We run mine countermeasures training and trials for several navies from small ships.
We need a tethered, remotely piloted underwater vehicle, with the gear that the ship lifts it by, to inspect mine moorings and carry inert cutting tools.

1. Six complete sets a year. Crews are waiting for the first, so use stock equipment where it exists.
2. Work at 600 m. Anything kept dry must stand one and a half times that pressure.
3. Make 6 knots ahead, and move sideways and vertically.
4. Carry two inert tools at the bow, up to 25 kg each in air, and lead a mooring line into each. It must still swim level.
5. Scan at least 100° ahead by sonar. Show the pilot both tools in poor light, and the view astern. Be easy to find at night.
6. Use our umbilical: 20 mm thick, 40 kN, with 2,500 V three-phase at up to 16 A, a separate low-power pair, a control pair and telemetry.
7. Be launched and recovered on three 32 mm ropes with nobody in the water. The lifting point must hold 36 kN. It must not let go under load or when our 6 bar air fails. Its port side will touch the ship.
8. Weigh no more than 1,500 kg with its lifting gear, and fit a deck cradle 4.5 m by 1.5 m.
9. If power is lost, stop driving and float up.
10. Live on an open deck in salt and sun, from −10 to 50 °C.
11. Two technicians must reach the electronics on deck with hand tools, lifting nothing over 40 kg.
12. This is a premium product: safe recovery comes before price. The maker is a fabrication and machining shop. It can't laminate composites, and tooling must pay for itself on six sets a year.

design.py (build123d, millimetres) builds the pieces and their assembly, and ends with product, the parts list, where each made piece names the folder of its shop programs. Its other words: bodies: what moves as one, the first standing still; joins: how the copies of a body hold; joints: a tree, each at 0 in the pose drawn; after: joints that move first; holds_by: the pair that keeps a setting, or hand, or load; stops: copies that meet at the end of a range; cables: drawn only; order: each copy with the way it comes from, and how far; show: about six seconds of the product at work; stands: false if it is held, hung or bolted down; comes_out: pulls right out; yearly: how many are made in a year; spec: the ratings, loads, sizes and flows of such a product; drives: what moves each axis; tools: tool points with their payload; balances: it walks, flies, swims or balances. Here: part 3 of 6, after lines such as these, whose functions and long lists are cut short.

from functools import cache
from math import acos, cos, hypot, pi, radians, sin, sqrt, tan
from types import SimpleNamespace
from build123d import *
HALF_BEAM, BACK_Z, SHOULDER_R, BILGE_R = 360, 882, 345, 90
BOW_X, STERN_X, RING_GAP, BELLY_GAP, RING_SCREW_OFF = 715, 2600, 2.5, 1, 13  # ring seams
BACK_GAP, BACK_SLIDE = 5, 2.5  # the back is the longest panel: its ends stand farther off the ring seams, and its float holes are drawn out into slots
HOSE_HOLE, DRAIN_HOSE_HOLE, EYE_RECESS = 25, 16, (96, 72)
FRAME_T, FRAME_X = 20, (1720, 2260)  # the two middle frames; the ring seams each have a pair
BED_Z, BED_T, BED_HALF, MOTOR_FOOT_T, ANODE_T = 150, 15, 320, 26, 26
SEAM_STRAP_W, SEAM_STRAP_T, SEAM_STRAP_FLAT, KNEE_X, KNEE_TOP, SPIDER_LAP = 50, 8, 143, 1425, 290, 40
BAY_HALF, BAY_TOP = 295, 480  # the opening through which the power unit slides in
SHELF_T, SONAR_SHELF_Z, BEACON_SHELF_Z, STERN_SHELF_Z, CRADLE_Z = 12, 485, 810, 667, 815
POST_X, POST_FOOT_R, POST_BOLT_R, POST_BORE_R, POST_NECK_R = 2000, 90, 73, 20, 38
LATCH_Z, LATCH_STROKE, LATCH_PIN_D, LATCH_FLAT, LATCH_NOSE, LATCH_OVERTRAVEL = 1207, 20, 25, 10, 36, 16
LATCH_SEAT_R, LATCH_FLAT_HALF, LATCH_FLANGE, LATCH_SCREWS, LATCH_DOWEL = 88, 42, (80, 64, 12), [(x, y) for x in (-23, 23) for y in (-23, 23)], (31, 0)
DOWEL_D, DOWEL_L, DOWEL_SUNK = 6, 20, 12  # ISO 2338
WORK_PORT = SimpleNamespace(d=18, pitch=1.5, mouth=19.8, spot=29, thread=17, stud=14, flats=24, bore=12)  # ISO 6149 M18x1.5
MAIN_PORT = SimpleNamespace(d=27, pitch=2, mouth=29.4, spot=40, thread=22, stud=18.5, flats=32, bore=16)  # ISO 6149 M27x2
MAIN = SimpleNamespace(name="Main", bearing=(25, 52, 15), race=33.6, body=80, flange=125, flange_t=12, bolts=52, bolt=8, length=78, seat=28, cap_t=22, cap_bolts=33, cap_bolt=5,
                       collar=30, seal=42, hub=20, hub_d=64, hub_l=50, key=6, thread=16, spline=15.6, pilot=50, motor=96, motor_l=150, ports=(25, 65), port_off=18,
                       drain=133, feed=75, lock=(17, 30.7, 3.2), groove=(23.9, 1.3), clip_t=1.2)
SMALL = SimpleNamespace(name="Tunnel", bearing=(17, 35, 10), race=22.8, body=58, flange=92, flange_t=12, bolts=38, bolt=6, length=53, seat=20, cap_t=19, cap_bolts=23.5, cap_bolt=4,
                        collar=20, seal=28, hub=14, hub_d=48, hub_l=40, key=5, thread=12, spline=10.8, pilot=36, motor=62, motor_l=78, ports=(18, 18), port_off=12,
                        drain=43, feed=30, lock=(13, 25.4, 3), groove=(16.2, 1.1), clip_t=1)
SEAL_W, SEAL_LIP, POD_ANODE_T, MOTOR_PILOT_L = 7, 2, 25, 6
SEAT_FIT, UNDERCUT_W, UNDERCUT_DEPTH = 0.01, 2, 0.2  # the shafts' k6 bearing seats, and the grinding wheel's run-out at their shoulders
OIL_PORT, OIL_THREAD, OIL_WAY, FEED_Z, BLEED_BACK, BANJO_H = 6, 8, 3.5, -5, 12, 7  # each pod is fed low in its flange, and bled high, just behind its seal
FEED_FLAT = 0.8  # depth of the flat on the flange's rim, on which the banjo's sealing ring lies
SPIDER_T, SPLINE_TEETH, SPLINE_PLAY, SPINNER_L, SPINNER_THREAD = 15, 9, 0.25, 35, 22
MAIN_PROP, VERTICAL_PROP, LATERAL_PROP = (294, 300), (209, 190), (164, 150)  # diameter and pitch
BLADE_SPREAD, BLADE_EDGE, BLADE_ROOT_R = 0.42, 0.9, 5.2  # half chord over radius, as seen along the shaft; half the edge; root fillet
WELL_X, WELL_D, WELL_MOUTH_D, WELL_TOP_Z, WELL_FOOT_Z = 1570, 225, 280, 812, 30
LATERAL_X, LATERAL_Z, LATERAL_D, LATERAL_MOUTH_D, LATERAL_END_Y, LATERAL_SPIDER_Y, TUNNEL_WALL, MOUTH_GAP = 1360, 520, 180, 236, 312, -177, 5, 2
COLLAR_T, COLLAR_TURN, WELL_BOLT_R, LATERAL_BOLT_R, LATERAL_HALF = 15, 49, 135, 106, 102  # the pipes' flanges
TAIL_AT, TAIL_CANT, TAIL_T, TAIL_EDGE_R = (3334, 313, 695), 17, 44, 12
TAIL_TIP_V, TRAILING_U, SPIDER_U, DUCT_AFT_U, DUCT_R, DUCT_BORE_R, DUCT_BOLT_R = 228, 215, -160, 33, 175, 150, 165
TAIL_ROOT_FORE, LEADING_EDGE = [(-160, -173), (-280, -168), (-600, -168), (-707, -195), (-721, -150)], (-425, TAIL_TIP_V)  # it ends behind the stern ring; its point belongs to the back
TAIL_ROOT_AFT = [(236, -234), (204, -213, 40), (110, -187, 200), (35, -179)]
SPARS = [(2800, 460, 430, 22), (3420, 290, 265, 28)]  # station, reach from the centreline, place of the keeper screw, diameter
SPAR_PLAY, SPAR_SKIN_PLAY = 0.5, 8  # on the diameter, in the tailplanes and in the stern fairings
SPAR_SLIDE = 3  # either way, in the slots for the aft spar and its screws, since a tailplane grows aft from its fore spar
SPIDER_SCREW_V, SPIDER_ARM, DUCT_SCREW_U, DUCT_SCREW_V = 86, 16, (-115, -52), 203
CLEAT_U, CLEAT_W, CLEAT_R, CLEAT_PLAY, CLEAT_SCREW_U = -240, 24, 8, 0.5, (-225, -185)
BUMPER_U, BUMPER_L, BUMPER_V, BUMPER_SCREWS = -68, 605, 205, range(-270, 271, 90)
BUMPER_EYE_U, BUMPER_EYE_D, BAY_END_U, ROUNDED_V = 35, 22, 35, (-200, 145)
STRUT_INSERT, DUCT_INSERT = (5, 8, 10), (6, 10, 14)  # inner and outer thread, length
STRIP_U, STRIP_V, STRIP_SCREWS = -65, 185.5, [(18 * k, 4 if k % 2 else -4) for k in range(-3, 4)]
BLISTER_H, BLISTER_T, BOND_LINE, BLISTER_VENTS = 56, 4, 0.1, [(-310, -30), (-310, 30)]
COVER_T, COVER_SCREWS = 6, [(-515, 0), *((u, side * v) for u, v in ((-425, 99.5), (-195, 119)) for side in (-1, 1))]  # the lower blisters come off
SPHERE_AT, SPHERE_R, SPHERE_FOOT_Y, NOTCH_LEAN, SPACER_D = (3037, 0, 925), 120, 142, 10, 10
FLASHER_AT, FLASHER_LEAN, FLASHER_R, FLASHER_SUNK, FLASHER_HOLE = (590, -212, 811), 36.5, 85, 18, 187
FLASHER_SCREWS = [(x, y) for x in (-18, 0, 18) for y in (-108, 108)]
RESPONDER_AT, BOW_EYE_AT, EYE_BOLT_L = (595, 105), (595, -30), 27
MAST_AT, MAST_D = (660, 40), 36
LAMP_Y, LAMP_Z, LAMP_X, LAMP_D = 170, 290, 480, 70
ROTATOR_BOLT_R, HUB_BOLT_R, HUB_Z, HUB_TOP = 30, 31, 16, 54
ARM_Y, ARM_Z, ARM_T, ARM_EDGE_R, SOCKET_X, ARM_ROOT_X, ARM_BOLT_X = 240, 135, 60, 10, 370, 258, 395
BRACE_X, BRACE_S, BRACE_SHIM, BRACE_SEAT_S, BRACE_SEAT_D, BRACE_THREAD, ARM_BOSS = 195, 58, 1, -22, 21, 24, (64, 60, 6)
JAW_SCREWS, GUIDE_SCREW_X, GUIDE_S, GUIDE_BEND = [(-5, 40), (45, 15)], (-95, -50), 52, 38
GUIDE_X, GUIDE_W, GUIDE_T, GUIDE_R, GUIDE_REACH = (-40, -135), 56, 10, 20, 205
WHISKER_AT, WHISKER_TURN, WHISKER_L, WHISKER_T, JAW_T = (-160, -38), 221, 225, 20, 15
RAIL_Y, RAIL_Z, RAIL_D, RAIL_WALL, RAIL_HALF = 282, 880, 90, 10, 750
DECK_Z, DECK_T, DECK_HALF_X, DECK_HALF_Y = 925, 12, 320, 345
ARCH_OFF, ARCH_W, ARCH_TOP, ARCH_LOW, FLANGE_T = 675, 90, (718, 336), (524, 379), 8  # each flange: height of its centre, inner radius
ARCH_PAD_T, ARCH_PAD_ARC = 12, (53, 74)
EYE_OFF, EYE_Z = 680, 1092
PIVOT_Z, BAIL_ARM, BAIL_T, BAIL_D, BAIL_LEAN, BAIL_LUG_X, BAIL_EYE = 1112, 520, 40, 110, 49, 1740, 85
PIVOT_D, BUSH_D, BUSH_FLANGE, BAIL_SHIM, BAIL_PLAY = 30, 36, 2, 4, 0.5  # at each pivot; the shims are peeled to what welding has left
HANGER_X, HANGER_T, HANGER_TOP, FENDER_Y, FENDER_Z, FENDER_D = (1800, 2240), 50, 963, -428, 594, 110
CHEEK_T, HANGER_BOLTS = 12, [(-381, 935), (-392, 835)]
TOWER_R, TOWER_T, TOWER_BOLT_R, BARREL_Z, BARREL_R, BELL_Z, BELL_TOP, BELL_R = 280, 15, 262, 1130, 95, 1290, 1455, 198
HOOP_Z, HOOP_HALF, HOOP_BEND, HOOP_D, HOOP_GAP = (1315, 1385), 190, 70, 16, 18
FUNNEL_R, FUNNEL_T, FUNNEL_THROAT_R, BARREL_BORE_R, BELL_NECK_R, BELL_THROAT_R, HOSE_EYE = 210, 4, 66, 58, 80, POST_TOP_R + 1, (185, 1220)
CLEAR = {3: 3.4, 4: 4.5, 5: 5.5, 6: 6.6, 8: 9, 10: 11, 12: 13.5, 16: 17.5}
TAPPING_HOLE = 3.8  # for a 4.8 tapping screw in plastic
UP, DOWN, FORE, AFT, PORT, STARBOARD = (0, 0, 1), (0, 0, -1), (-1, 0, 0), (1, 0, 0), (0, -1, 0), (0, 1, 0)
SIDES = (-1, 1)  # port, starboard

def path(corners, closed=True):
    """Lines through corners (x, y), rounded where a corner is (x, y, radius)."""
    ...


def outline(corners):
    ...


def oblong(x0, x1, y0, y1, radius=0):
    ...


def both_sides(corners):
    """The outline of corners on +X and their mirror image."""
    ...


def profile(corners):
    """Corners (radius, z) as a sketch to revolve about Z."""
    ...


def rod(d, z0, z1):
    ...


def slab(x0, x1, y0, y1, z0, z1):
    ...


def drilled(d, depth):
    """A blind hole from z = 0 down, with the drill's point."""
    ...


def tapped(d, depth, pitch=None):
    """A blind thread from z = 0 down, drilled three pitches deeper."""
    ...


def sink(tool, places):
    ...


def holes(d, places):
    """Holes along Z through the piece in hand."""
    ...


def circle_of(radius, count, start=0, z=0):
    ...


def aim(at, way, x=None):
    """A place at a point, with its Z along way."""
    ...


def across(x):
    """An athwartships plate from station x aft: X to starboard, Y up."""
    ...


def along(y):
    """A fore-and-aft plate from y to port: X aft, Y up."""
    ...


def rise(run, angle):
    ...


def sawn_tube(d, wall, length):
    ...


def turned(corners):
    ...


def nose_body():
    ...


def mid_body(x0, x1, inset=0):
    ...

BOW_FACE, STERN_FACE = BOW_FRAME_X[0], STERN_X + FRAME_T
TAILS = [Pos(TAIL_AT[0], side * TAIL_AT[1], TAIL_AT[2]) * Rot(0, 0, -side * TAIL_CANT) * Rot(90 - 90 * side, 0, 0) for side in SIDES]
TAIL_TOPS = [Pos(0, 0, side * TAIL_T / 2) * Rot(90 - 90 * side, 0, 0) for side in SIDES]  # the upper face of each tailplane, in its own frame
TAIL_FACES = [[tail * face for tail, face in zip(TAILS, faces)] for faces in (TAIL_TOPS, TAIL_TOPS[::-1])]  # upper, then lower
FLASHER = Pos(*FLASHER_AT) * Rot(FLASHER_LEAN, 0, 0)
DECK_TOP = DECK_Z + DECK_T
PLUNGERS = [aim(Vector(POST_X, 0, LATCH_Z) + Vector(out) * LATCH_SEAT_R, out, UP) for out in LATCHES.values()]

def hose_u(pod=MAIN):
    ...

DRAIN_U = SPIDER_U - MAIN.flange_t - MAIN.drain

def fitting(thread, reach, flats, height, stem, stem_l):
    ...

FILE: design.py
def nipple(port):
    """Reach and height of an elbow's nipple."""
    return port.d + 12, port.d - 3


def elbow(port):
    """Adjustable 90 degree port fitting with its O-ring, which is left off; its nipple points along X"""
    (reach, height), bore = nipple(port), 2 * port.d / 3
    with BuildPart() as part:
        add(fitting(port.d, port.stud, port.flats, 6, port.d + 2, height + port.d / 2 - 4))
        add(aim((0, 0, height), AFT) * rod(port.d - 2, 0, reach))
        sink(rod(bore, -port.stud, height + bore / 2 + 1), [(0, 0)])
        add(aim((0, 0, height), AFT) * rod(bore - 1, 0, reach), mode=Mode.SUBTRACT)
    return part.part


def make_elbow():
    return elbow(WORK_PORT)


def make_line_elbow():
    return elbow(MAIN_PORT)


def make_port_plug():
    return fitting(MAIN_PORT.d, MAIN_PORT.stud, MAIN_PORT.flats, 8, 24, 1)


# ================================================================ thrusters
def spline(d):
    """A nine-tooth shaft spline, with straight flanks"""
    steps = ((-12, 0.4), (-6, 0.5), (6, 0.5), (12, 0.4))
    return outline([(d * share * cos(radians(a)), d * share * sin(radians(a))) for k in range(SPLINE_TEETH) for a, share in ((360 * k / SPLINE_TEETH + a, share) for a, share in steps)])


def bearings_end(pod):
    return pod.seat + 2 * pod.bearing[2]


def hub_z(pod):
    return pod.length + pod.cap_t + 2


def feed_seat(pod):
    return aim((FEED_FLAT - pod.flange / 2, 0, FEED_Z), FORE, DOWN)


def bleed_seat(pod):
    return aim((pod.body / 2, 0, pod.length + pod.cap_t - BLEED_BACK), AFT)


def oil_port(wall):
    """A thread, and a small way on through the wall."""
    return tapped(OIL_PORT, OIL_THREAD) + rod(OIL_WAY, -wall - 1, 0)


def pod_housing(pod):
    """Takes the motor's pilot, with an O-ring in the corner, at one end, and the bearings and the seal cap from the other. A hose from the motor's case fills it through its flange."""
    bore, shoulder = pod.bearing[1] / 2, pod.bearing[1] / 2 - 3
    with BuildPart() as part:
        revolve(profile([(pod.pilot / 2 + 2.7, -pod.flange_t), (pod.flange / 2 - 1, -pod.flange_t), (pod.flange / 2, 1 - pod.flange_t), (pod.flange / 2, 0), (pod.body / 2, 0),
                         (pod.body / 2, pod.length - 0.5), (pod.body / 2 - 0.5, pod.length), (bore + 0.6, pod.length), (bore, pod.length - 2), (bore, pod.seat), (shoulder, pod.seat),
                         (shoulder, 9 - pod.flange_t), (pod.pilot / 2, 9 - pod.flange_t), (pod.pilot / 2, 2.7 - pod.flange_t)]), Axis.Z)
        holes(CLEAR[pod.bolt], circle_of(pod.bolts, 4, 45))
        sink(tapped(pod.cap_bolt, 12), circle_of(pod.cap_bolts, 4, 45, pod.length))
        sink(slab(-pod.flange_t, pod.flange_t, -pod.flange / 2, pod.flange / 2, 0, FEED_FLAT + 1), [feed_seat(pod)])
        sink(oil_port((pod.flange - pod.pilot) / 2), [feed_seat(pod)])
    return part.part


def seal_cap(pod):
    """Its spigot clamps the outer rings and carries an O-ring; the shaft seal goes in from the oil's side, and the oil presses it against the lip in the nose. Air is bled behind the seal."""
    spigot, nose, throat = pod.bearing[1] / 2 - 0.03, pod.length + pod.cap_t, pod.collar / 2 + 1
    groove = pod.bearing[1] / 2 - 1.6
    with BuildPart() as part:
        revolve(profile([(pod.bearing[1] / 2 - 3, bearings_end(pod)), (spigot - 0.6, bearings_end(pod)), (spigot, bearings_end(pod) + 0.6), (spigot, pod.length - 9.7), (groove, pod.length - 9.7),
                         (groove, pod.length - 7), (spigot, pod.length - 7), (spigot, pod.length), (pod.body / 2, pod.length), (pod.body / 2, nose - 1), (pod.body / 2 - 1, nose),
                         (throat, nose), (throat, nose - SEAL_LIP), (pod.seal / 2, nose - SEAL_LIP), (pod.seal / 2, bearings_end(pod) + 7), (pod.bearing[1] / 2 - 3, bearings_end(pod) + 2)]), Axis.Z)
        holes(CLEAR[pod.cap_bolt], circle_of(pod.cap_bolts, 4, 45))
        sink(rod(2 * pod.cap_bolt, nose - pod.cap_bolt - 0.5, nose), circle_of(pod.cap_bolts, 4, 45))
        sink(oil_port((pod.body - pod.seal) / 2), [bleed_seat(pod)])
    return part.part


def make_feed_banjo():
    """A hollow screw with an eye that turns on it; the eye's nipple points along X."""
    with BuildPart() as part:
        add(rod(OIL_PORT, -6, 0))
        add(rod(9, 0, BANJO_H + 4))
        add(aim((0, 0, BANJO_H), AFT) * rod(5, 0, 10))
        add([rod(OIL_WAY, -6, BANJO_H + 2), aim((0, 0, BANJO_H), AFT) * rod(2.5, 0, 10)], mode=Mode.SUBTRACT)
        with BuildSketch(Plane.XY.offset(BANJO_H + 4)):
            RegularPolygon(2, 6, major_radius=False)
        extrude(amount=-1.5, mode=Mode.SUBTRACT)
    return part.part


def make_bleed_plug():
    """It lies just under the surface; its taper is left off"""
    with BuildPart() as part:
        add(rod(OIL_PORT, -6.5, -0.5))
        with BuildSketch(Plane.XY.offset(-0.5)):
            RegularPolygon(1.5, 6, major_radius=False)
        extrude(amount=-3, mode=Mode.SUBTRACT)
    return part.part


def key_outline(pod):
    return Pos(0, hub_z(pod) + pod.hub_l / 2) * oblong(-pod.key / 2, pod.key / 2, 5 - pod.hub_l / 2, pod.hub_l / 2 - 5, pod.key / 2)


def key_floor(pod):
    return pod.hub / 2 - 0.6 * pod.key


def shaft_corners(pod):
    """DIN 471 circlip groove, ground bearing seats with their undercut, plunge-ground seal land, keyed seat and thread."""
    seat, start, shoulder, end = (pod.bearing[0] + SEAT_FIT) / 2, pod.seat - 16, hub_z(pod), hub_z(pod) + pod.hub_l
    groove, wall, thread = pod.groove[0] / 2, pod.seat - pod.groove[1], pod.thread / 2
    neck, collar = pod.bearing[0] / 2 - UNDERCUT_DEPTH, bearings_end(pod)
    return [(0, start), (seat - 1, start), (seat, start + 1), (seat, wall), (groove, wall), (groove, pod.seat), (seat, pod.seat), (seat, collar - UNDERCUT_W), (neck, collar - UNDERCUT_W), (neck, collar),
            (pod.collar / 2, collar), (pod.collar / 2, shoulder - 1), (pod.collar / 2 - 0.4, shoulder), (pod.hub / 2 - 0.035, shoulder), (pod.hub / 2 - 0.035, end - 4.5),
            (pod.hub / 2 - 0.5, end - 4), (thread - 1.3, end - 4), (thread - 1.3, end), (thread, end), (thread, end + 22.5), (thread - 1.5, end + 24), (0, end + 24)]


def propeller_shaft(pod):
    """The motor's spline enters a socket in its end."""
    corners = shaft_corners(pod)
    start = corners[0][1]
    with BuildPart() as part:
        revolve(profile(corners), Axis.Z)
        extrude(Pos(0, 0, start) * spline(pod.spline + SPLINE_PLAY), 15, mode=Mode.SUBTRACT)
        sink(drilled(round(0.8 * pod.spline, 1), 19), [aim((0, 0, start), DOWN)])
        extrude(across(key_floor(pod)) * key_outline(pod), 10, mode=Mode.SUBTRACT)  # DIN 6885 keyway
    return part.part


def shaft_key(pod):
    with BuildPart() as part:
        extrude(across(key_floor(pod)) * key_outline(pod), pod.key)
    return part.part


def propeller(pod, size, hand=1):
    """Four fan-shaped blades of symmetrical section, for equal thrust both ways."""
    tip, middle, climb = size[0] / 2 + 1, pod.hub_l / 2, hand * BLADE_SPREAD * size[1] / (2 * pi)
    with BuildPart() as blade:
        for radius, share in ((pod.hub_d / 2 - 7, 0.12), (0.5 * tip, 0.08), (0.75 * tip, 0.055), (tip, 0.035)):
            half, thick = BLADE_SPREAD * radius, share * tip
            with BuildSketch(Plane(across(radius))):
                with BuildLine():
                    low = ThreePointArc((-half, middle - climb - BLADE_EDGE), (0, middle - thick / 2), (half, middle + climb - BLADE_EDGE))
                    high = ThreePointArc((-half, middle - climb + BLADE_EDGE), (0, middle + thick / 2), (half, middle + climb + BLADE_EDGE))
                    Line(low @ 0, high @ 0)
                    Line(low @ 1, high @ 1)
                make_face()
        loft()
        add(rod(size[0], -20, 100), mode=Mode.INTERSECT)
    with BuildPart() as part:
        add(rod(pod.hub_d, -20, pod.hub_l + 20))
        with PolarLocations(0, 4, 45):
            add(blade.part)
        roots = [edge for edge in part.edges() if abs(hypot(*tuple(edge @ 0.5)[:2]) - pod.hub_d / 2) < 0.01 and 1 < (edge @ 0.5).Z < pod.hub_l - 1]
        fillet([edge for edge in roots if edge.geom_type != GeomType.LINE or edge.length < 10], BLADE_ROOT_R)
        add(rod(2 * tip, 0, pod.hub_l), mode=Mode.INTERSECT)
    return part.part


def bored_propeller(pod, size, hand=1):
    """Hard anodised all over, bore and keyway too, which insulates it from its stainless shaft."""
    with BuildPart() as part:
        add(propeller(pod, size, hand))
        holes(pod.hub, [(0, 0)])
        extrude(oblong(0, key_floor(pod) + pod.key + 0.3, -pod.key / 2 - 0.04, pod.key / 2 + 0.04), pod.hub_l, mode=Mode.SUBTRACT)
    return part.part


def spinner(pod):
    """A dome nut, painted white, that holds the propeller on; a wedge-locking washer keeps it tight both ways."""
    radius = 1.4 * pod.thread
    with BuildPart() as part:
        revolve(profile([(0, 0), (radius, 0), (radius, SPINNER_L, radius - 4), (0, SPINNER_L)]), Axis.Z)
        sink(tapped(pod.thread, SPINNER_THREAD), [Rot(180, 0, 0)])
        sink(drilled(5, 7), [aim((side * radius, 0, 10), (side, 0, 0)) for side in SIDES])  # for a pin spanner
    return part.part


def hydraulic_motor(pod):
    """Flange, pilot and body, with two port elbows at its back."""
    face, back = -pod.flange_t, -pod.flange_t - pod.motor_l
    with BuildPart() as part:
        revolve(profile([(0, back), (pod.motor / 2 - 5, back, 4), (pod.motor / 2 - 5, face - 10), (pod.flange / 2, face - 10), (pod.flange / 2, face), (pod.pilot / 2 - 0.03, face),
                         (pod.pilot / 2 - 0.03, face + MOTOR_PILOT_L), (pod.spline / 2 + 2.03, face + MOTOR_PILOT_L), (pod.spline / 2 + 2.03, face - 30), (pod.spline / 2 + 4, face - 30), (pod.spline / 2 + 4, face - 36.1),
                         (0, face - 36.1)]), Axis.Z)
        holes(CLEAR[pod.bolt], circle_of(pod.bolts, 4, 45))
        for spot, port in zip(port_spots(pod), pod.ports):
            add(Pos(*spot) * rod(20, back - port - 10, back))
            add(aim((*spot, back - port), FORE) * rod(16, 0, 26))
    return part.part


def port_spots(pod):
    return [(side * pod.port_off, 0) if pod is MAIN else (0, side * pod.port_off) for side in SIDES]


def motor_shaft(pod):
    face, journal = -pod.flange_t, pod.spline / 2 + 2
    with BuildPart() as part:
        revolve(profile([(0, face - 36.05), (journal + 1.9, face - 36.05), (journal + 1.9, face - 30.05), (journal, face - 30.05), (journal, face + 9), (0, face + 9)]), Axis.Z)
        extrude(Pos(0, 0, face) * spline(pod.spline), pod.seat - 2 - face)
    return part.part


def inner_ring(pod):
    return sawn_tube(pod.race, (pod.race - pod.bearing[0]) / 2, pod.bearing[2])


def outer_ring(pod):
    return sawn_tube(pod.bearing[1], (pod.bearing[1] - pod.race - 0.1) / 2, pod.bearing[2])


def circlip(pod):
    with BuildPart() as part:
        add(rod(pod.bearing[0] + 4, 0, pod.clip_t))
        holes(pod.groove[0], [(0, 0)])
        add(slab(0, 30, -1.5, 1.5, 0, 2), mode=Mode.SUBTRACT)
    return part.part


def shaft_seal(pod):
    return turned([(pod.seal / 2, 0), (pod.seal / 2, SEAL_W), (pod.collar / 2 + 1, SEAL_W), (pod.collar / 2, SEAL_W - 2), (pod.collar / 2, 2), (pod.collar / 2 + 1, 0)])


def make_pod_anode():
    """A zinc segment on steel bushes, under two of a main motor's screws; the pods sit in plastic, apart from the hull's anodes"""
    inner, outer = MAIN.motor / 2 - 4, MAIN.flange / 2
    with BuildPart() as part:
        revolve(Rot(0, 0, 25) * profile([(inner, 0), (outer, 0), (outer, POD_ANODE_T), (inner, POD_ANODE_T)]), Axis.Z, 130)
        holes(CLEAR[MAIN.bolt], circle_of(MAIN.bolts, 4, 45)[:2])
    return part.part


def o_ring(bore, cord):
    with BuildPart() as part:
        Torus((bore + cord) / 2, cord / 2)
    return part.part


def make_main_housing():
    return pod_housing(MAIN)


def make_tunnel_housing():
    return pod_housing(SMALL)


def make_main_seal_cap():
    return seal_cap(MAIN)


def make_tunnel_seal_cap():
    return seal_cap(SMALL)


def make_main_shaft():
    return propeller_shaft(MAIN)


def make_tunnel_shaft():
    return propeller_shaft(SMALL)


def make_main_spinner():
    return spinner(MAIN)


def make_tunnel_spinner():
    return spinner(SMALL)


def make_port_propeller():
    return bored_propeller(MAIN, MAIN_PROP, -1)


def make_starboard_propeller():
    return bored_propeller(MAIN, MAIN_PROP)


def make_vertical_propeller():
    return bored_propeller(SMALL, VERTICAL_PROP)


def make_lateral_propeller():
    return bored_propeller(SMALL, LATERAL_PROP)


def spider_hub(pod):
    holes(pod.body + 0.6, [(0, 0)])
    holes(pod.bolt, circle_of(pod.bolts, 4, 45))


def make_main_spider():
    """Holds the pod: its level arms screw to the tailplane's cleats, and its upright ones to the duct."""
    with BuildPart() as part:
        with BuildSketch():
            Circle(MAIN.flange / 2 + 2)
            RectangleRounded(2 * DUCT_R - 26, SPIDER_ARM, 4)
            RectangleRounded(SPIDER_ARM, 2 * DUCT_R - 4, 4)
        extrude(amount=SPIDER_T)
        spider_hub(MAIN)
        sink(rod(6, -10, 10), [aim((side * SPIDER_SCREW_V, 0, SPIDER_T / 2), (0, 1, 0)) for side in SIDES])
        holes(CLEAR[5], [(0, side * DUCT_BOLT_R) for side in SIDES])
    return part.part


def tunnel_spider(blank, tunnel_d, bolt_r):
    """A plate between two lengths of tunnel, with three struts to the pod."""
    with BuildPart() as part:
        with BuildSketch():
            add(blank)
            Circle(tunnel_d / 2 - TUNNEL_WALL, mode=Mode.SUBTRACT)
            Circle(SMALL.flange / 2 + 1)
            with PolarLocations(tunnel_d / 4 - 1, 3, 180):
                Rectangle(tunnel_d / 2 - 2, 14)
        extrude(amount=SPIDER_T)
        spider_hub(SMALL)
        holes(6, circle_of(bolt_r, 4, COLLAR_TURN) + circle_of(bolt_r, 4, -COLLAR_TURN))
    return part.part


def make_well_spider():
    """Stands out from the well frame alone, so that the frame's bending passes it by."""
    reach = FRAME_X[0] - WELL_X
    return tunnel_spider(outline([(-140, -reach), (140, -reach), (140, 118, 20), (-140, 118, 20)]), WELL_D, WELL_BOLT_R)


def make_lateral_spider():
    """Laps the port keel rail."""
    half, foot = LATERAL_HALF, BED_Z - SPIDER_LAP - LATERAL_Z
    return tunnel_spider(outline([(foot, -half), (half, -half, 25), (half, half, 25), (foot, half)]), LATERAL_D, LATERAL_BOLT_R)


def collar(blank, tunnel_d, bolt_r):
    """A flange, solvent-welded round a pipe's end, by which the pipe is screwed to its spider"""
    with BuildPart() as part:
        extrude(blank, COLLAR_T)
        holes(tunnel_d + 0.2, [(0, 0)])
        holes(CLEAR[6], circle_of(bolt_r, 4, COLLAR_TURN))
    return part.part


def make_well_collar():
    return collar(oblong(-118, 118, -118, 118, 20), WELL_D, WELL_BOLT_R)


def make_lateral_collar():
    """Open aft and narrowed forward, so that it passes the well and the electronics can."""
    return collar(both_sides([(90, -100, 15), (90, -42, 10), (100, -28, 10), (100, LATERAL_D / 2, 15), (48, LATERAL_D / 2), (48, 60)]), LATERAL_D, LATERAL_BOLT_R)


def make_upper_well():
    return sawn_tube(WELL_D, TUNNEL_WALL, WELL_TOP_Z - MOUTH_GAP - BAY_TOP - SPIDER_T)


def tunnel_with_hose_holes(d, length, drain_way):
    """Runs from z = 0 at the spider toward the motor's side."""
    with BuildPart() as part:
        add(rod(d, -length, 0))
        holes(d - 2 * TUNNEL_WALL, [(0, 0)])
        sink(rod(18, 0, d), [aim((*spot, -SMALL.flange_t - SMALL.motor_l - SMALL.ports[0]), FORE) for spot in port_spots(SMALL)])
        sink(rod(12, 0, d), [aim((0, 0, -SMALL.flange_t - SMALL.drain), drain_way)])
    return part.part


def make_lower_well():
    return tunnel_with_hose_holes(WELL_D, BAY_TOP - WELL_FOOT_Z - 12, PORT)


def make_port_tunnel():
    return tunnel_with_hose_holes(LATERAL_D, LATERAL_END_Y - MOUTH_GAP + LATERAL_SPIDER_Y, FORE)


def make_starboard_tunnel():
    return sawn_tube(LATERAL_D, TUNNEL_WALL, LATERAL_END_Y - MOUTH_GAP - LATERAL_SPIDER_Y - SPIDER_T)


def mouth(place, tunnel_d, mouth_d, flare, reach):
    """A flared entry, bonded flush in the back fairing, with which it lifts off; four ribs centre it in the sealant's gap."""
    bore, rim = tunnel_d / 2 - TUNNEL_WALL, mouth_d / 2
    with BuildPart() as part:
        revolve(profile([(bore, 0), (bore + 9, 0), (rim, flare - 12), (rim, reach), (rim - 3, reach), (bore, flare - 12, 40)]), Axis.Z)
        with PolarLocations(rim, 4, 45):
            add(slab(-1, 1, -8, 8, flare - 10, reach))
        add(rod(mouth_d + 1, 0, reach), mode=Mode.INTERSECT)
        add(place.inverse() * mid_body(BOW_X, STERN_X), mode=Mode.INTERSECT)
    return part.part


WELL_MOUTH = Pos(WELL_X, 0, WELL_TOP_Z)
SIDE_MOUTHS = [aim((LATERAL_X, side * LATERAL_END_Y, LATERAL_Z), (0, side, 0), UP) for side in SIDES]


def make_well_mouth():
    return mouth(WELL_MOUTH, WELL_D, WELL_MOUTH_D, 36, 72)


def make_port_mouth():
    return mouth(SIDE_MOUTHS[0], LATERAL_D, LATERAL_MOUTH_D, 28, 50)


def make_starboard_mouth():
    return mouth(SIDE_MOUTHS[1], LATERAL_D, LATERAL_MOUTH_D, 28, 50)


# ================================================================ tail
CLEAT_SPOTS = [Pos(0, side * SPIDER_SCREW_V, (SPIDER_ARM - TAIL_T) / 2) for side in SIDES]  # from a tailplane's upper face
CLEATS = [face * spot for face in TAIL_FACES[0] for spot in CLEAT_SPOTS]
CLEAT_INSERTS = [cleat * Pos(u, 0) for cleat in CLEATS for u in CLEAT_SCREW_U]


def make_thrust_cleat():
    """Let into the tailplane under the upper blister. The drive comes up against its end from below, and pulls on it when going astern"""
    with BuildPart() as part:
        extrude(oblong(CLEAT_U, SPIDER_U + SPIDER_T - CLEAT_PLAY, -CLEAT_W / 2, CLEAT_W / 2, CLEAT_R), SPIDER_T)
        holes(CLEAR[6], [(u, 0) for u in (*CLEAT_SCREW_U, SPIDER_U + SPIDER_T / 2)])
    return part.part

def cleat_pocket():
    """Open aft, into the duct's bay."""
    half = CLEAT_W / 2 + CLEAT_PLAY
    return oblong(CLEAT_U - CLEAT_PLAY, SPIDER_U + SPIDER_T, -half, half, CLEAT_R + CLEAT_PLAY)


def tail_outline():
    bay = [(BAY_END_U, DUCT_R, 10), (SPIDER_U, DUCT_R, 10), (SPIDER_U, 66), (-410, 66, 30), (-410, -66, 30), (SPIDER_U, -66)]
    return outline([*TAIL_ROOT_FORE, (*LEADING_EDGE, 40), (TRAILING_U, TAIL_TIP_V, 25), (TRAILING_U, -150, 16), (236, -172, 20), *TAIL_ROOT_AFT, *bay])


def rounding_cut():
    """What the round-over cutter takes from the edge behind the propeller."""
    r, top, (v0, v1), pilot = TAIL_EDGE_R, TAIL_T / 2, ROUNDED_V, 2
    cutter = [(0, top - r), (pilot, top - r), (pilot, top, r), (pilot + r, top), (pilot + r, top + 1), (0, top + 1)]
    with BuildPart() as part:
        extrude(Pos(0, v1) * profile(cutter), v1 - v0, dir=(0, -1, 0))
        revolve(Pos(0, v1) * profile(cutter), Axis((0, v1, 0), UP), 90)
    return Pos(BAY_END_U - pilot, 0) * part.part


def spar_slot(d):
    return oblong(-d / 2 - SPAR_SLIDE, d / 2 + SPAR_SLIDE, -d / 2, d / 2, d / 2)


def tailplane(side):
    own, top, bottom = TAILS[side > 0].inverse(), TAIL_TOPS[side > 0], TAIL_TOPS[side < 0]
    with BuildPart() as part:
        extrude(tail_outline(), TAIL_T / 2, both=True)
        rim = [e for z in (0, -1) for e in part.faces().sort_by(Axis.Z)[z].edges()]
        fillet([e for e in rim if e.center().Y > DUCT_R + 5 or e.center().X > TRAILING_U - 1 and e.center().Y > -215 or e.length > 420 and e.center().Y > -100], TAIL_EDGE_R)
        add([rounding_cut(), rounding_cut().mirror(Plane.XY)], mode=Mode.SUBTRACT)
        x, reach, screw_y, d = SPARS[0]
        sink(drilled(d + SPAR_PLAY, reach + 3), [own * aim((x, 0, TAIL_AT[2]), (0, -side, 0))])
        sink(rod(CLEAR[8], -30, 30), [own * Pos(x, side * screw_y, TAIL_AT[2])])
        x, reach, screw_y, d = SPARS[1]
        extrude(own * aim((x, 0, TAIL_AT[2]), (0, side, 0), AFT) * spar_slot(d + SPAR_PLAY), reach + 3, mode=Mode.SUBTRACT)
        extrude(own * Pos(x, side * screw_y, TAIL_AT[2] - 30) * spar_slot(CLEAR[8]), 60, mode=Mode.SUBTRACT)
        sink(rod(24, -200, -45), [aim((u, 0, 0), STARBOARD) for u in hose_u()])
        sink(rod(DRAIN_HOSE_HOLE, -200, -45), [aim((DRAIN_U, 0, 0), STARBOARD)])
        for spot in CLEAT_SPOTS:
            extrude(top * spot * cleat_pocket(), SPIDER_T, mode=Mode.SUBTRACT)
            sink(tapped(DUCT_INSERT[1], DUCT_INSERT[2] + 2.5), [top * spot * Pos(u, 0) for u in CLEAT_SCREW_U])
        duct_screws = [aim((u, DUCT_SCREW_V, 0), STARBOARD) for u in DUCT_SCREW_U]
        sink(rod(CLEAR[6], -30, 0), duct_screws)
        sink(rod(11, 0, 30), duct_screws)
        sink(drilled(TAPPING_HOLE, 15), [Pos(*spot) * bottom for spot in COVER_SCREWS])
        sink(drilled(TAPPING_HOLE, 21), [Pos(BUMPER_U + u, BUMPER_V) * top for u in BUMPER_SCREWS])
        sink(drilled(TAPPING_HOLE, 17), [Pos(STRIP_U, STRIP_V) * top * Pos(*spot) for spot in STRIP_SCREWS])
    return part.part


def make_port_tailplane():
    return tailplane(-1)


def make_starboard_tailplane():
    return tailplane(1)


ROOT_TIP = Pos(STERN_X - BACK_GAP, -HALF_BEAM, TAIL_AT[2])
ROOT_TIP_SIDE, ROOT_TIP_Y = [(0, -25), (0, 25), (-87.5, 25), (-87.5, 7), (-61.5, -25)], (-17, 53)  # these limits blunt its feather edges


def make_port_root_tip():
    """Carries the tailplane's leading edge on into the hull. It is bonded to the back fairing and lifts off with it; x = 0 is its aft face."""
    heel, tip = Vector(*TAIL_ROOT_FORE[-1]), Vector(*LEADING_EDGE)
    ahead, behind = (tuple(heel + (tip - heel).normalized() * run)[:2] for run in (-190, 20))
    with BuildPart() as part:
        extrude(outline([ahead, behind, (behind[0] + 40, ahead[1])]), TAIL_T / 2, both=True)
        fillet(part.edges().filter_by(Axis(heel, tip - heel)), TAIL_EDGE_R)
    with BuildPart() as placed:
        add(ROOT_TIP.inverse() * TAILS[0] * part.part)
        extrude(along(ROOT_TIP_Y[1]) * outline(ROOT_TIP_SIDE), ROOT_TIP_Y[1] - ROOT_TIP_Y[0], mode=Mode.INTERSECT)
        add(ROOT_TIP.inverse() * mid_body(BOW_X, STERN_X), mode=Mode.SUBTRACT)
    return placed.part


def make_starboard_root_tip():
    with BuildPart() as part:
        add(make_port_root_tip().mirror(Plane.XZ))
    return part.part


STRUT_INSERTS = [aim((0, side * DUCT_BOLT_R, 0), DOWN) for side in SIDES]
DUCT_INSERTS = [aim((DUCT_R, 0, u - SPIDER_U - SPIDER_T), AFT) for u in DUCT_SCREW_U]


def make_duct():
    """Z runs aft from its lip."""
    length = DUCT_AFT_U - SPIDER_U - SPIDER_T
    with BuildPart() as part:
        revolve(profile([(DUCT_BORE_R, 0, 10), (DUCT_R, 0, 5), (DUCT_R, 110, 200), (DUCT_R - 12, length, 3), (DUCT_BORE_R + 5, length, 3), (DUCT_BORE_R, 140, 100)]), Axis.Z)
        sink(tapped(STRUT_INSERT[1], STRUT_INSERT[2] + 3), STRUT_INSERTS)
        sink(tapped(DUCT_INSERT[1], DUCT_INSERT[2] + 2.5), DUCT_INSERTS)
    return part.part


def thread_insert(inner, outer, length):
    return turned([(inner / 2, -length), (outer / 2 - 0.6, -length), (outer / 2, 0.6 - length), (outer / 2, -0.2), (inner / 2, -0.2)])


def bumper_section():
    lip, half = BUMPER_V - 9, TAIL_T / 2
    return [(lip, half), (lip, half + 6), (TAIL_TIP_V + 22, half + 6, 24), (TAIL_TIP_V + 22, -half - 6, 24), (lip, -half - 6), (lip, -half),
            (TAIL_TIP_V, -half, TAIL_EDGE_R), (TAIL_TIP_V, half, TAIL_EDGE_R)]


def make_bumper():
    """A rubber channel over the tailplane's tip, with an eye in its back; both lips are drilled, so that it fits either side."""
    with BuildPart() as part:
        extrude(across(-BUMPER_L / 2) * outline(bumper_section()), BUMPER_L)
        holes(5.5, [(u, BUMPER_V) for u in BUMPER_SCREWS])
        sink(rod(BUMPER_EYE_D, -3, 30), [aim((BUMPER_EYE_U - BUMPER_U, TAIL_TIP_V, 0), STARBOARD)])
    return part.part


def make_duct_strip():
    with BuildPart() as part:
        extrude(oblong(-68, 68, -9.5, 9.5, 3), 3)
        holes(5.5, STRIP_SCREWS)
    return part.part


def blister_body(inset, below):
    """The hump over a motor, standing on z = 0 and running on past its aft rim."""
    slope, height = 32, BLISTER_H - inset
    side = inset / cos(radians(slope))
    rows = [(-below, side - rise(below, slope)), (height, side + rise(height, slope))]
    with BuildPart() as part:
        loft([Pos(0, 0, z) * outline([(-505 + off, -82 + off, 62 - off), (0, -125 + off), (0, 125 - off), (-505 + off, 82 - off, 62 - off)]) for z, off in rows], ruled=True)
        fillet([e for e in part.faces().sort_by(Axis.Z)[-1].edges() if e.center().X < -1], 20 - inset)
    return part.part


def blister_vent():
    return oblong(-17, 17, -14, 14, 4)


def make_blister():
    with BuildPart() as part:
        add(blister_body(0, 10))
        add(blister_body(BLISTER_T, 12), mode=Mode.SUBTRACT)
        add(slab(-600, SPIDER_U - 14, -200, 200, 0, 100), mode=Mode.INTERSECT)
        for u, v in BLISTER_VENTS:
            extrude(Pos(u, v, 30) * blister_vent(), 40, mode=Mode.SUBTRACT)
    return part.part


def make_cover_flange():
    """Bonded to a lower blister's rim, and screwed to the tailplane"""
    aft = SPIDER_U - 14
    with BuildPart() as part:
        extrude(outline([(aft, 130), (-525, 100, 80), (-525, -100, 80), (aft, -130), (aft, -100), (-495, -73, 52), (-495, 73, 52), (aft, 100)]), COVER_T)
        holes(5.5, COVER_SCREWS)
    return part.part


# ================================================================ sensors
def make_rotator_case():
    """Oil-filled gearmotor; z = 0 is its mounting face."""
    with BuildPart() as part:
        revolve(profile([(0, -100), (40, -100, 5), (40, 0), (10.03, 0), (10.03, -20), (13, -20), (13, -26.1), (0, -26.1)]), Axis.Z)
        sink(rod(6, -14, 0), circle_of(ROTATOR_BOLT_R, 4, 45))
    return part.part


def make_tilt_case():
    """The same gearmotor with a right-angle stage, so that it is short enough to pass the starboard lamp; its motor stands up along Y."""
    with BuildPart() as part:
        add(aim((0, 0, -19), (0, 1, 0)) * rod(36, 30, 125))
        revolve(profile([(0, -38), (38, -38, 3), (38, 0), (10.03, 0), (10.03, -20), (13, -20), (13, -26.1), (0, -26.1)]), Axis.Z)
        sink(rod(6, -14, 0), circle_of(ROTATOR_BOLT_R, 4, 45))
    return part.part


def make_rotator_shaft():
    with BuildPart() as part:
        revolve(profile([(0, -26.05), (12.9, -26.05), (12.9, -20.05), (9.99, -20.05), (9.99, HUB_TOP - 1), (9, HUB_TOP), (0, HUB_TOP)]), Axis.Z)
        add(slab(8, 12, -10, 10, HUB_Z + 6, HUB_Z + 20), mode=Mode.SUBTRACT)
    return part.part


def make_sensor_hub():
    """Joins a rotator's shaft to the sonar array or to the camera; a set screw bears on the shaft's flat."""
    with BuildPart() as part:
        revolve(profile([(10.5, HUB_Z), (19.5, HUB_Z), (20, HUB_Z + 0.5), (20, HUB_TOP - 8), (38, HUB_TOP - 8), (38, HUB_TOP), (10, HUB_TOP), (10, HUB_Z + 0.5)]), Axis.Z)
        holes(CLEAR[5], circle_of(HUB_BOLT_R, 4, 45))
        add(aim((0, 0, HUB_Z + 13), AFT) * rod(6, 0, 25), mode=Mode.SUBTRACT)
    return part.part


def make_sonar_array():
    with BuildPart() as part:
        with BuildSketch():
            with BuildLine():
                face = ThreePointArc((-20, -150), (-75, 0), (-20, 150))
                Polyline(face @ 0, (55, -150), (55, 150), face @ 1)
            make_face()
        extrude(amount=160)
        sink(rod(5, 0, 12), circle_of(HUB_BOLT_R, 4, 45))
    return part.part


def make_camera():
    """Looks along -X; z = 0 is its mounting pad."""
    with BuildPart() as part:
        revolve(aim((0, 0, 40), AFT, STARBOARD) * profile([(0, -68), (30, -68), (30, -74), (37, -74), (37, 104, 4), (0, 104)]), Axis((0, 0, 40), AFT))
        extrude(oblong(-32, 32, -30, 30, 4), 22)
        sink(rod(5, 0, 12), circle_of(HUB_BOLT_R, 4, 45))
    return part.part


def make_lamp():
    return turned([(0, -20), (6, -20), (6, 0), (22, 0), (LAMP_D / 2, 25), (LAMP_D / 2, 95), (28, 95), (0, 105)])


def make_responder():
    return turned([(0, -FRAME_T), (8, -FRAME_T), (8, 0), (30, 0), (30, 44), (42, 44), (42, 56), (30, 58), (30, 100, 8), (0, 100)])


def make_flasher_mast():
    """Holds a second flasher clear of the water; the spring in its foot lets a mooring slip past."""
    foot = MAST_D / 2
    return turned([(0, -FRAME_T), (8, -FRAME_T), (8, 0), (foot, 0), (foot, 60), (14, 60), (14, 130), (8, 130), (8, 230), (22, 230), (22, 330, 20), (0, 330)])


def make_bow_eye():
    with BuildPart() as part:
        add(rod(16, -EYE_BOLT_L, 0))
        add(rod(35, 0, 13))
        add(Solid.make_torus(24.5, 7, Plane((0, 0, 33), z_dir=STARBOARD)))
    return part.part


def glass_sphere(radius, wall):
    with BuildPart() as part:
        Sphere(radius)
        Sphere(radius - wall, mode=Mode.SUBTRACT)
        add(rod(16, -radius - 1, 0), mode=Mode.SUBTRACT)  # for the penetrator
    return part.part


def make_camera_sphere():
    return glass_sphere(SPHERE_R, 9)


def make_aft_camera():
    """Camera and lamp under a bright reflector, on a pillar in the sphere."""
    with BuildPart() as part:
        revolve(profile([(0, -128), (8, -128), (8, -109.8), (16, -109.8), (16, -30), (72, -30), (72, 70, 70), (0, 70)]), Axis.Z)
        for z, d in ((12, 46), (-18, 22)):
            add(aim((0, 0, z), AFT) * rod(d, 0, 88))
    return part.part


def make_flasher_sphere():
    return glass_sphere(FLASHER_R, 7)


def make_flasher_lamp():
    return turned([(0, -93), (8, -93), (8, -76.3), (16, -76.3), (16, -50), (52, -50), (72, 22), (18, 22), (18, 58, 14), (0, 58)])


def make_flasher_seat():
    """A cup let into the nose; its rim and two lugs lie on the skin."""
    cup = FLASHER_R + 0.08
    with BuildPart() as part:
        with BuildSketch(Plane.XY.offset(10)):
            RectangleRounded(60, 248, 14)
            Circle(FLASHER_R + 16)
        extrude(amount=-32)
        add(FLASHER.inverse() * nose_body(), mode=Mode.SUBTRACT)
        add(rod(FLASHER_HOLE - 1, -75, 10))
        revolve(profile([(0, 12), (cup, 12), (cup, -FLASHER_SUNK - cup, cup), (0, -FLASHER_SUNK - cup)]), Axis.Z, mode=Mode.SUBTRACT)
        holes(134, [(0, 0)])
        sink(drilled(TAPPING_HOLE, 15), [(x, y, 10) for x, y in FLASHER_SCREWS])
    return part.part


def make_flasher_ring():
    """A keeper that stands clear of the glass."""
    with BuildPart() as part:
        with BuildSketch():
            Circle(FLASHER_R + 9)
            RectangleRounded(60, 244, 12)
        extrude(amount=3)
        holes(2 * sqrt(FLASHER_R ** 2 - (FLASHER_SUNK + 10) ** 2) + 2, [(0, 0)])
        holes(5.5, FLASHER_SCREWS)
    return part.part


# ================================================================ bow arms: holders and guides for cable cutters, which are inert here
def cross_hole():
    """Drilled after welding, which clocks it."""
    sink(rod(CLEAR[10], -50, 50), [aim((0, 0, ARM_BOLT_X), AFT)])


def make_arm_socket():
    with BuildPart() as part:
        revolve(profile([(26, SOCKET_X), (34, SOCKET_X), (35, SOCKET_X + 1), (35, BOW_FACE), (24, BOW_FACE), (24, SOCKET_X + 124), (25, SOCKET_X + 122), (25, SOCKET_X + 1)]), Axis.Z)
        cross_hole()
    return part.part


def make_arm_shank():
    """A raised band marks its shoulder."""
    with BuildPart() as part:
        revolve(profile([(0, ARM_ROOT_X), (27, ARM_ROOT_X), (37, ARM_ROOT_X + 22), (37, SOCKET_X - 28), (39.5, SOCKET_X - 26), (39.5, SOCKET_X), (24.95, SOCKET_X), (24.95, SOCKET_X + 112), (23, SOCKET_X + 115), (0, SOCKET_X + 115)]), Axis.Z)
        cross_hole()
    return part.part


def arm_outline():
    """X as in the hull, Y inboard."""
    return outline([(ARM_ROOT_X, -36), (ARM_ROOT_X, BRACE_S), (138, BRACE_S, 15), (100, 44, 30), (-25, 88, 40), (-122, 96), (-122, GUIDE_S), (-28, GUIDE_S, 12), (-28, 12, 12), (78, -30, 30)])


def make_arm_body():
    with BuildPart() as part:
        extrude(arm_outline(), ARM_T / 2, both=True)
        fillet([edge for z in (0, -1) for edge in part.faces().sort_by(Axis.Z)[z].edges()], ARM_EDGE_R)
        holes(10, JAW_SCREWS)
        sink(tapped(8, 20), [aim((x, GUIDE_S, 0), PORT) for x in GUIDE_SCREW_X])
        sink(rod(14.5, -ARM_Y, 0) + rod(BRACE_SEAT_D, 0, 20), [aim((BRACE_X, BRACE_SEAT_S, 0), PORT)])  # wide, to take up what welding has drawn
    return part.part


def make_arm_boss():
    """The raised pad where the brace meets an arm."""
    length, width, height = ARM_BOSS
    with BuildPart() as part:
        extrude(oblong(-length / 2, length / 2, -width / 2, width / 2, 8), height)
    return part.part


def make_arm_brace():
    """Shimmed and screwed between the arms after each has gone into its own socket; it has a collar at each end and in the middle."""
    half = ARM_Y - BRACE_S - BRACE_SHIM
    end = [(0, half), (27, half), (47, half - 20), (47, half - 34), (45, half - 34), (45, 12), (48, 12)]
    with BuildPart() as part:
        revolve(profile([*end, *((r, -z) for r, z in end[::-1])]), Axis.Z)
        sink(tapped(12, BRACE_THREAD), [aim((0, 0, side * half), (0, 0, side)) for side in SIDES])
    return part.part


def make_inner_guide():
    """A bent bar that leads a mooring toward the jaw."""
    t, (heel, knee) = GUIDE_T, GUIDE_X
    way, off = Vector(-cos(radians(GUIDE_BEND)), sin(radians(GUIDE_BEND))), Vector(-sin(radians(GUIDE_BEND)), -cos(radians(GUIDE_BEND))) * t
    tip = Vector(knee, GUIDE_S) + way * GUIDE_REACH
    with BuildPart() as part:
        extrude(outline([(heel, GUIDE_S), (knee, GUIDE_S, GUIDE_R), (tip.X, tip.Y), (tip.X + off.X, tip.Y + off.Y), (knee - rise(t, GUIDE_BEND / 2), GUIDE_S - t, GUIDE_R + t), (heel, GUIDE_S - t)]), GUIDE_W / 2, both=True)
        sink(rod(CLEAR[8], -1, t + 1), [aim((x, GUIDE_S, 0), PORT) for x in GUIDE_SCREW_X])
    return part.part


def make_jaw_plate():
    with BuildPart() as part:
        extrude(outline([(80, 30, 10), (-22, 62, 10), (-22, -22, 14), (-125, -12, 20), (-150, -22, 20), (-205, -50, 5), (-195, -70, 5), (-135, -42, 20), (-55, -66, 20), (80, -36, 10)]), JAW_T)
        holes(CLEAR[10], JAW_SCREWS)
    return part.part


def make_whisker():
    """The longer outer guide of the port arm."""
    with BuildPart() as part:
        extrude(oblong(0, WHISKER_L, -8, 8, 3), WHISKER_T)
    return part.part


# ================================================================ handling frame: X from the tower's axis
def make_rail():
    return sawn_tube(RAIL_D, RAIL_WALL, 2 * RAIL_HALF)


def make_rail_cap():
    plug = RAIL_D / 2 - RAIL_WALL - 0.2
    return turned([(0, -20), (plug - 1.3, -20), (plug, -18), (plug, 0), (50, 0), (50, 16, 5), (0, 16)])


def make_rail_pad():
    """Slit along its length to go on after welding; the slit is bonded shut and left off"""
    return sawn_tube(RAIL_D + 20, 10, ARCH_OFF - ARCH_W / 2 - DECK_HALF_X - 10)


def make_deck():
    with BuildPart() as part:
        extrude(oblong(-DECK_HALF_X, DECK_HALF_X, -DECK_HALF_Y, DECK_HALF_Y, 6), DECK_T)
        holes(2 * FUNNEL_R + 10, [(0, 0)])
        holes(10, circle_of(TOWER_BOLT_R, 12, 0))
    return part.part


def make_gable():
    """Stands on the deck's end, with the bail's pivot on its peak. The two seats are bored in line after welding."""
    with BuildPart() as part:
        extrude(both_sides([(DECK_HALF_Y - 8, DECK_TOP), (DECK_HALF_Y - 8, DECK_TOP + 14), (40, 1048, 15), (40, PIVOT_Z + 40, 40)]), FRAME_T)
        holes(BUSH_D, [(0, PIVOT_Z)])
    return part.part


def make_spine():
    """Runs from the gable to the arch, and ends in the eye for a rope."""
    low, end = ARCH_LOW[0] + ARCH_LOW[1] + FLANGE_T, ARCH_OFF + ARCH_W / 2
    with BuildPart() as part:
        extrude(outline([(DECK_HALF_X, DECK_Z), (ARCH_OFF - ARCH_W / 2 - 30, DECK_Z), (ARCH_OFF - ARCH_W / 2, low), (end, low), (end, EYE_Z + 36, 36),
                         (EYE_OFF - 45, EYE_Z + 36, 36), (EYE_OFF - 90, 1085, 40), (DECK_HALF_X, 1048)]), FRAME_T)
        holes(25, [(EYE_OFF, EYE_Z)])
    return part.part


def make_arch_web():
    """Half an arch: X outboard from the centreline."""
    with BuildPart() as part:
        with BuildSketch():
            with Locations((0, ARCH_TOP[0])):
                Circle(ARCH_TOP[1])
            add(outline([(FRAME_T / 2, 800), (200, 800), (RAIL_Y - 10, RAIL_Z - 25), (RAIL_Y - 10, 1100), (FRAME_T / 2, 1100)]), mode=Mode.INTERSECT)
            with Locations((0, ARCH_LOW[0])):
                Circle(ARCH_LOW[1] + FLANGE_T, mode=Mode.SUBTRACT)
            with Locations((RAIL_Y, RAIL_Z)):
                Circle(RAIL_D / 2, mode=Mode.SUBTRACT)
            add(outline([(40, 930, 12), (215, 895, 14), (40, 1035, 25)]), mode=Mode.SUBTRACT)
        extrude(amount=SHELF_T)
    return part.part


def rolled_flange(radius, start, sweep, width=ARCH_W, t=FLANGE_T):
    """A strip rolled about Z; angles from +X."""
    with BuildPart() as part:
        revolve(Rot(0, 0, start) * profile([(radius, -width / 2), (radius + t, -width / 2), (radius + t, width / 2), (radius, width / 2)]), Axis.Z, sweep)
    return part.part


TOP_FLANGE_ARC, LOW_FLANGE_ARC = (38.5, 49.7), (55, 70)


def make_top_flange():
    return rolled_flange(ARCH_TOP[1], *TOP_FLANGE_ARC)


def make_low_flange():
    return rolled_flange(ARCH_LOW[1], *LOW_FLANGE_ARC)


def make_arch_pad():
    """Lines the arch and runs on past its ends. It cradles the vehicle's back against pitch, roll and yaw, a few mm clear of it, so that the latch can overtravel."""
    return rolled_flange(ARCH_LOW[1] - ARCH_PAD_T, *ARCH_PAD_ARC, ARCH_W, ARCH_PAD_T)


def make_hanger():
    """X to starboard, Y up; two bolts hold it between its cheeks, and its eye carries the fender."""
    inner = -DECK_HALF_Y - 3
    with BuildPart() as part:
        extrude(outline([(inner, HANGER_TOP, 10), (inner - 62, HANGER_TOP, 20), (FENDER_Y - 44, FENDER_Z - 42, 34), (FENDER_Y + 40, FENDER_Z - 42, 38), (inner, RAIL_Z, 100)]), HANGER_T)
        holes(AXLE_D + 0.2, [(FENDER_Y, FENDER_Z)])
        holes(CLEAR[16], HANGER_BOLTS)
    return part.part


def make_hanger_cheek():
    """Welded round the rail and over the deck's edge, with the hanger clamped between a pair. X to starboard, Y up."""
    toe, (top, low) = -RAIL_Y - 23, HANGER_BOLTS
    with BuildPart() as part:
        with BuildSketch():
            add(outline([(toe, DECK_TOP + 12), (-DECK_HALF_Y, HANGER_TOP, 30), (top[0] - 29, HANGER_TOP, 20), (low[0] - 31, low[1] - 29, 20), (low[0] + 35, low[1] - 29, 30), (toe, RAIL_Z - 50)]))
            add(oblong(-DECK_HALF_Y, 0, DECK_Z, DECK_TOP), mode=Mode.SUBTRACT)
            with Locations((-RAIL_Y, RAIL_Z)):
                Circle(RAIL_D / 2, mode=Mode.SUBTRACT)
        extrude(amount=CHEEK_T)
        holes(CLEAR[16], HANGER_BOLTS)
    return part.part


FENDER_END, AXLE_D = 32, 45
FENDER_HALF = (HANGER_X[1] - HANGER_X[0] + HANGER_T) / 2 + FENDER_END


def make_fender_axle():
    with BuildPart() as part:
        Cylinder(AXLE_D / 2, 2 * FENDER_HALF)
        sink(tapped(12, 28), [aim((0, 0, end * FENDER_HALF), (0, 0, end)) for end in (-1, 1)])
    return part.part


def make_fender():
    """Its bore is 2% under the axle, which it grips."""
    return sawn_tube(FENDER_D, (FENDER_D - AXLE_D + 1) / 2, HANGER_X[1] - HANGER_X[0] - HANGER_T)


def make_fender_end():
    return sawn_tube(FENDER_D, (FENDER_D - AXLE_D) / 2, FENDER_END)


def make_fender_washer():
    return sawn_tube(64, (64 - CLEAR[12]) / 2, 6)


def make_tower_flange():
    with BuildPart() as part:
        add(sawn_tube(2 * TOWER_R, TOWER_R - FUNNEL_R + 12, TOWER_T))
        holes(CLEAR[10], circle_of(TOWER_BOLT_R, 12, 0))
    return part.part


def funnel_inside():
    """Radius and depth under the barrel of the funnel's inner face."""
    return [(FUNNEL_THROAT_R, 0), (FUNNEL_R - FUNNEL_T, BARREL_Z - DECK_TOP - TOWER_T)]


def make_funnel():
    """A plain cone that leads the lift post into the barrel's own lead-in, with no ledge between; Z points down."""
    (throat, _), (rim, depth) = funnel_inside()
    slant = Vector(depth, throat - rim).normalized() * FUNNEL_T
    return turned([(throat, 0), (rim, depth), (rim + slant.X, depth + slant.Y), (throat + FUNNEL_T ** 2 / slant.X, 0)])


BARREL_SEATS = [Pos(-POST_X, 0, -BARREL_Z) * place for place in PLUNGERS]


def make_barrel():
    """Each latch cylinder has a milled flat, a bore for its spigot, four threads, and a dowel that sets its pin's flat level."""
    length = BELL_Z - BARREL_Z
    with BuildPart() as part:
        revolve(profile([(FUNNEL_THROAT_R + 1, 0), (BARREL_R, 0), (BARREL_R, length), (BARREL_BORE_R, length), (BARREL_BORE_R, 14)]), Axis.Z)
        sink(slab(-LATCH_FLAT_HALF, LATCH_FLAT_HALF, -50, 50, 0, 10), BARREL_SEATS)
        sink(rod(LATCH_NOSE, -45, 1), BARREL_SEATS)
        sink(tapped(8, 16), [seat * Pos(*spot) for seat in BARREL_SEATS for spot in LATCH_SCREWS])
        sink(drilled(DOWEL_D, DOWEL_SUNK + 2), [seat * Pos(*LATCH_DOWEL) for seat in BARREL_SEATS])
    return part.part


def make_gusset():
    """X outward from the tower's axis."""
    foot, hoop = DECK_TOP + TOWER_T, (HOOP_HALF - HOOP_BEND) * sqrt(2) + HOOP_BEND - HOOP_D / 2 - 0.82
    with BuildPart() as part:
        extrude(outline([(FUNNEL_R + 4, foot), (TOWER_R - 4, foot), (hoop, 1290), (hoop, 1402), (BELL_R - 12, BELL_TOP - 28), (BELL_R - 45, BELL_TOP - 28), (BELL_R - 60, 1290, 25),
                         (BARREL_R, 1270), (BARREL_R, BARREL_Z - 22)]), FRAME_T)
        holes(16, [(205, 1120), HOSE_EYE])
    return part.part


def make_bell_mouth():
    """Bends the umbilical gently toward the ship; its throat passes the termination."""
    top = BELL_TOP - BELL_Z
    return turned([(BELL_THROAT_R, 0), (BELL_NECK_R, 0), (BELL_NECK_R, 70, 30), (BELL_R - 60, top - 28), (BELL_R, top - 28, 10), (BELL_R, top, 14), (BELL_R - 30, top, 40), (BELL_THROAT_R, top - 22, 105)])


def make_hoop():
    """Keeps ropes out of the latch."""
    with BuildPart() as part:
        line = path([(HOOP_GAP / 2, -HOOP_HALF), *((x * HOOP_HALF, y * HOOP_HALF, HOOP_BEND) for x, y in ((1, -1), (1, 1), (-1, 1), (-1, -1))), (-HOOP_GAP / 2, -HOOP_HALF)], closed=False)
        with BuildSketch(Plane(line @ 0, z_dir=line % 0)):
            Circle(HOOP_D / 2)
        sweep(path=line)
    return part.part


def make_plunger_body():
    """A flanged locking cylinder: its spring shoots the pin and air draws it; z = 0 is its flange's face, and X is up"""
    nose, (height, width, thickness), spigot = LATCH_SEAT_R - BARREL_BORE_R - 1, LATCH_FLANGE, LATCH_NOSE / 2 - 0.02
    with BuildPart() as part:
        extrude(oblong(-height / 2, height / 2, -width / 2, width / 2, 6), thickness)
        revolve(profile([(0, -nose), (spigot - 1, -nose), (spigot, 1 - nose), (spigot, 0), (24, 0), (24, 60), (0, 60)]), Axis.Z)
        add([rod(LATCH_PIN_D + 0.2, -nose, 12), rod(40.1, 12, 22 + LATCH_STROKE)], mode=Mode.SUBTRACT)
        holes(CLEAR[8], LATCH_SCREWS)
        with BuildSketch(), Locations(LATCH_DOWEL):
            SlotOverall(DOWEL_D + 1, DOWEL_D + 0.05)  # it points at the spigot, so the dowel only clocks the flange
        extrude(amount=thickness, mode=Mode.SUBTRACT)
    return part.part


def make_plunger_pin():
    """The post's head lies on its flat"""
    tip, radius = POST_NECK_R + 0.5 - LATCH_SEAT_R, LATCH_PIN_D / 2
    with BuildPart() as part:
        revolve(profile([(0, tip), (radius - 2.5, tip), (radius, tip + 2.5), (radius, 12), (20, 12), (20, 22), (0, 22)]), Axis.Z)
        add(slab(LATCH_FLAT, 20, -20, 20, tip, tip + LATCH_STROKE), mode=Mode.SUBTRACT)
    return part.part
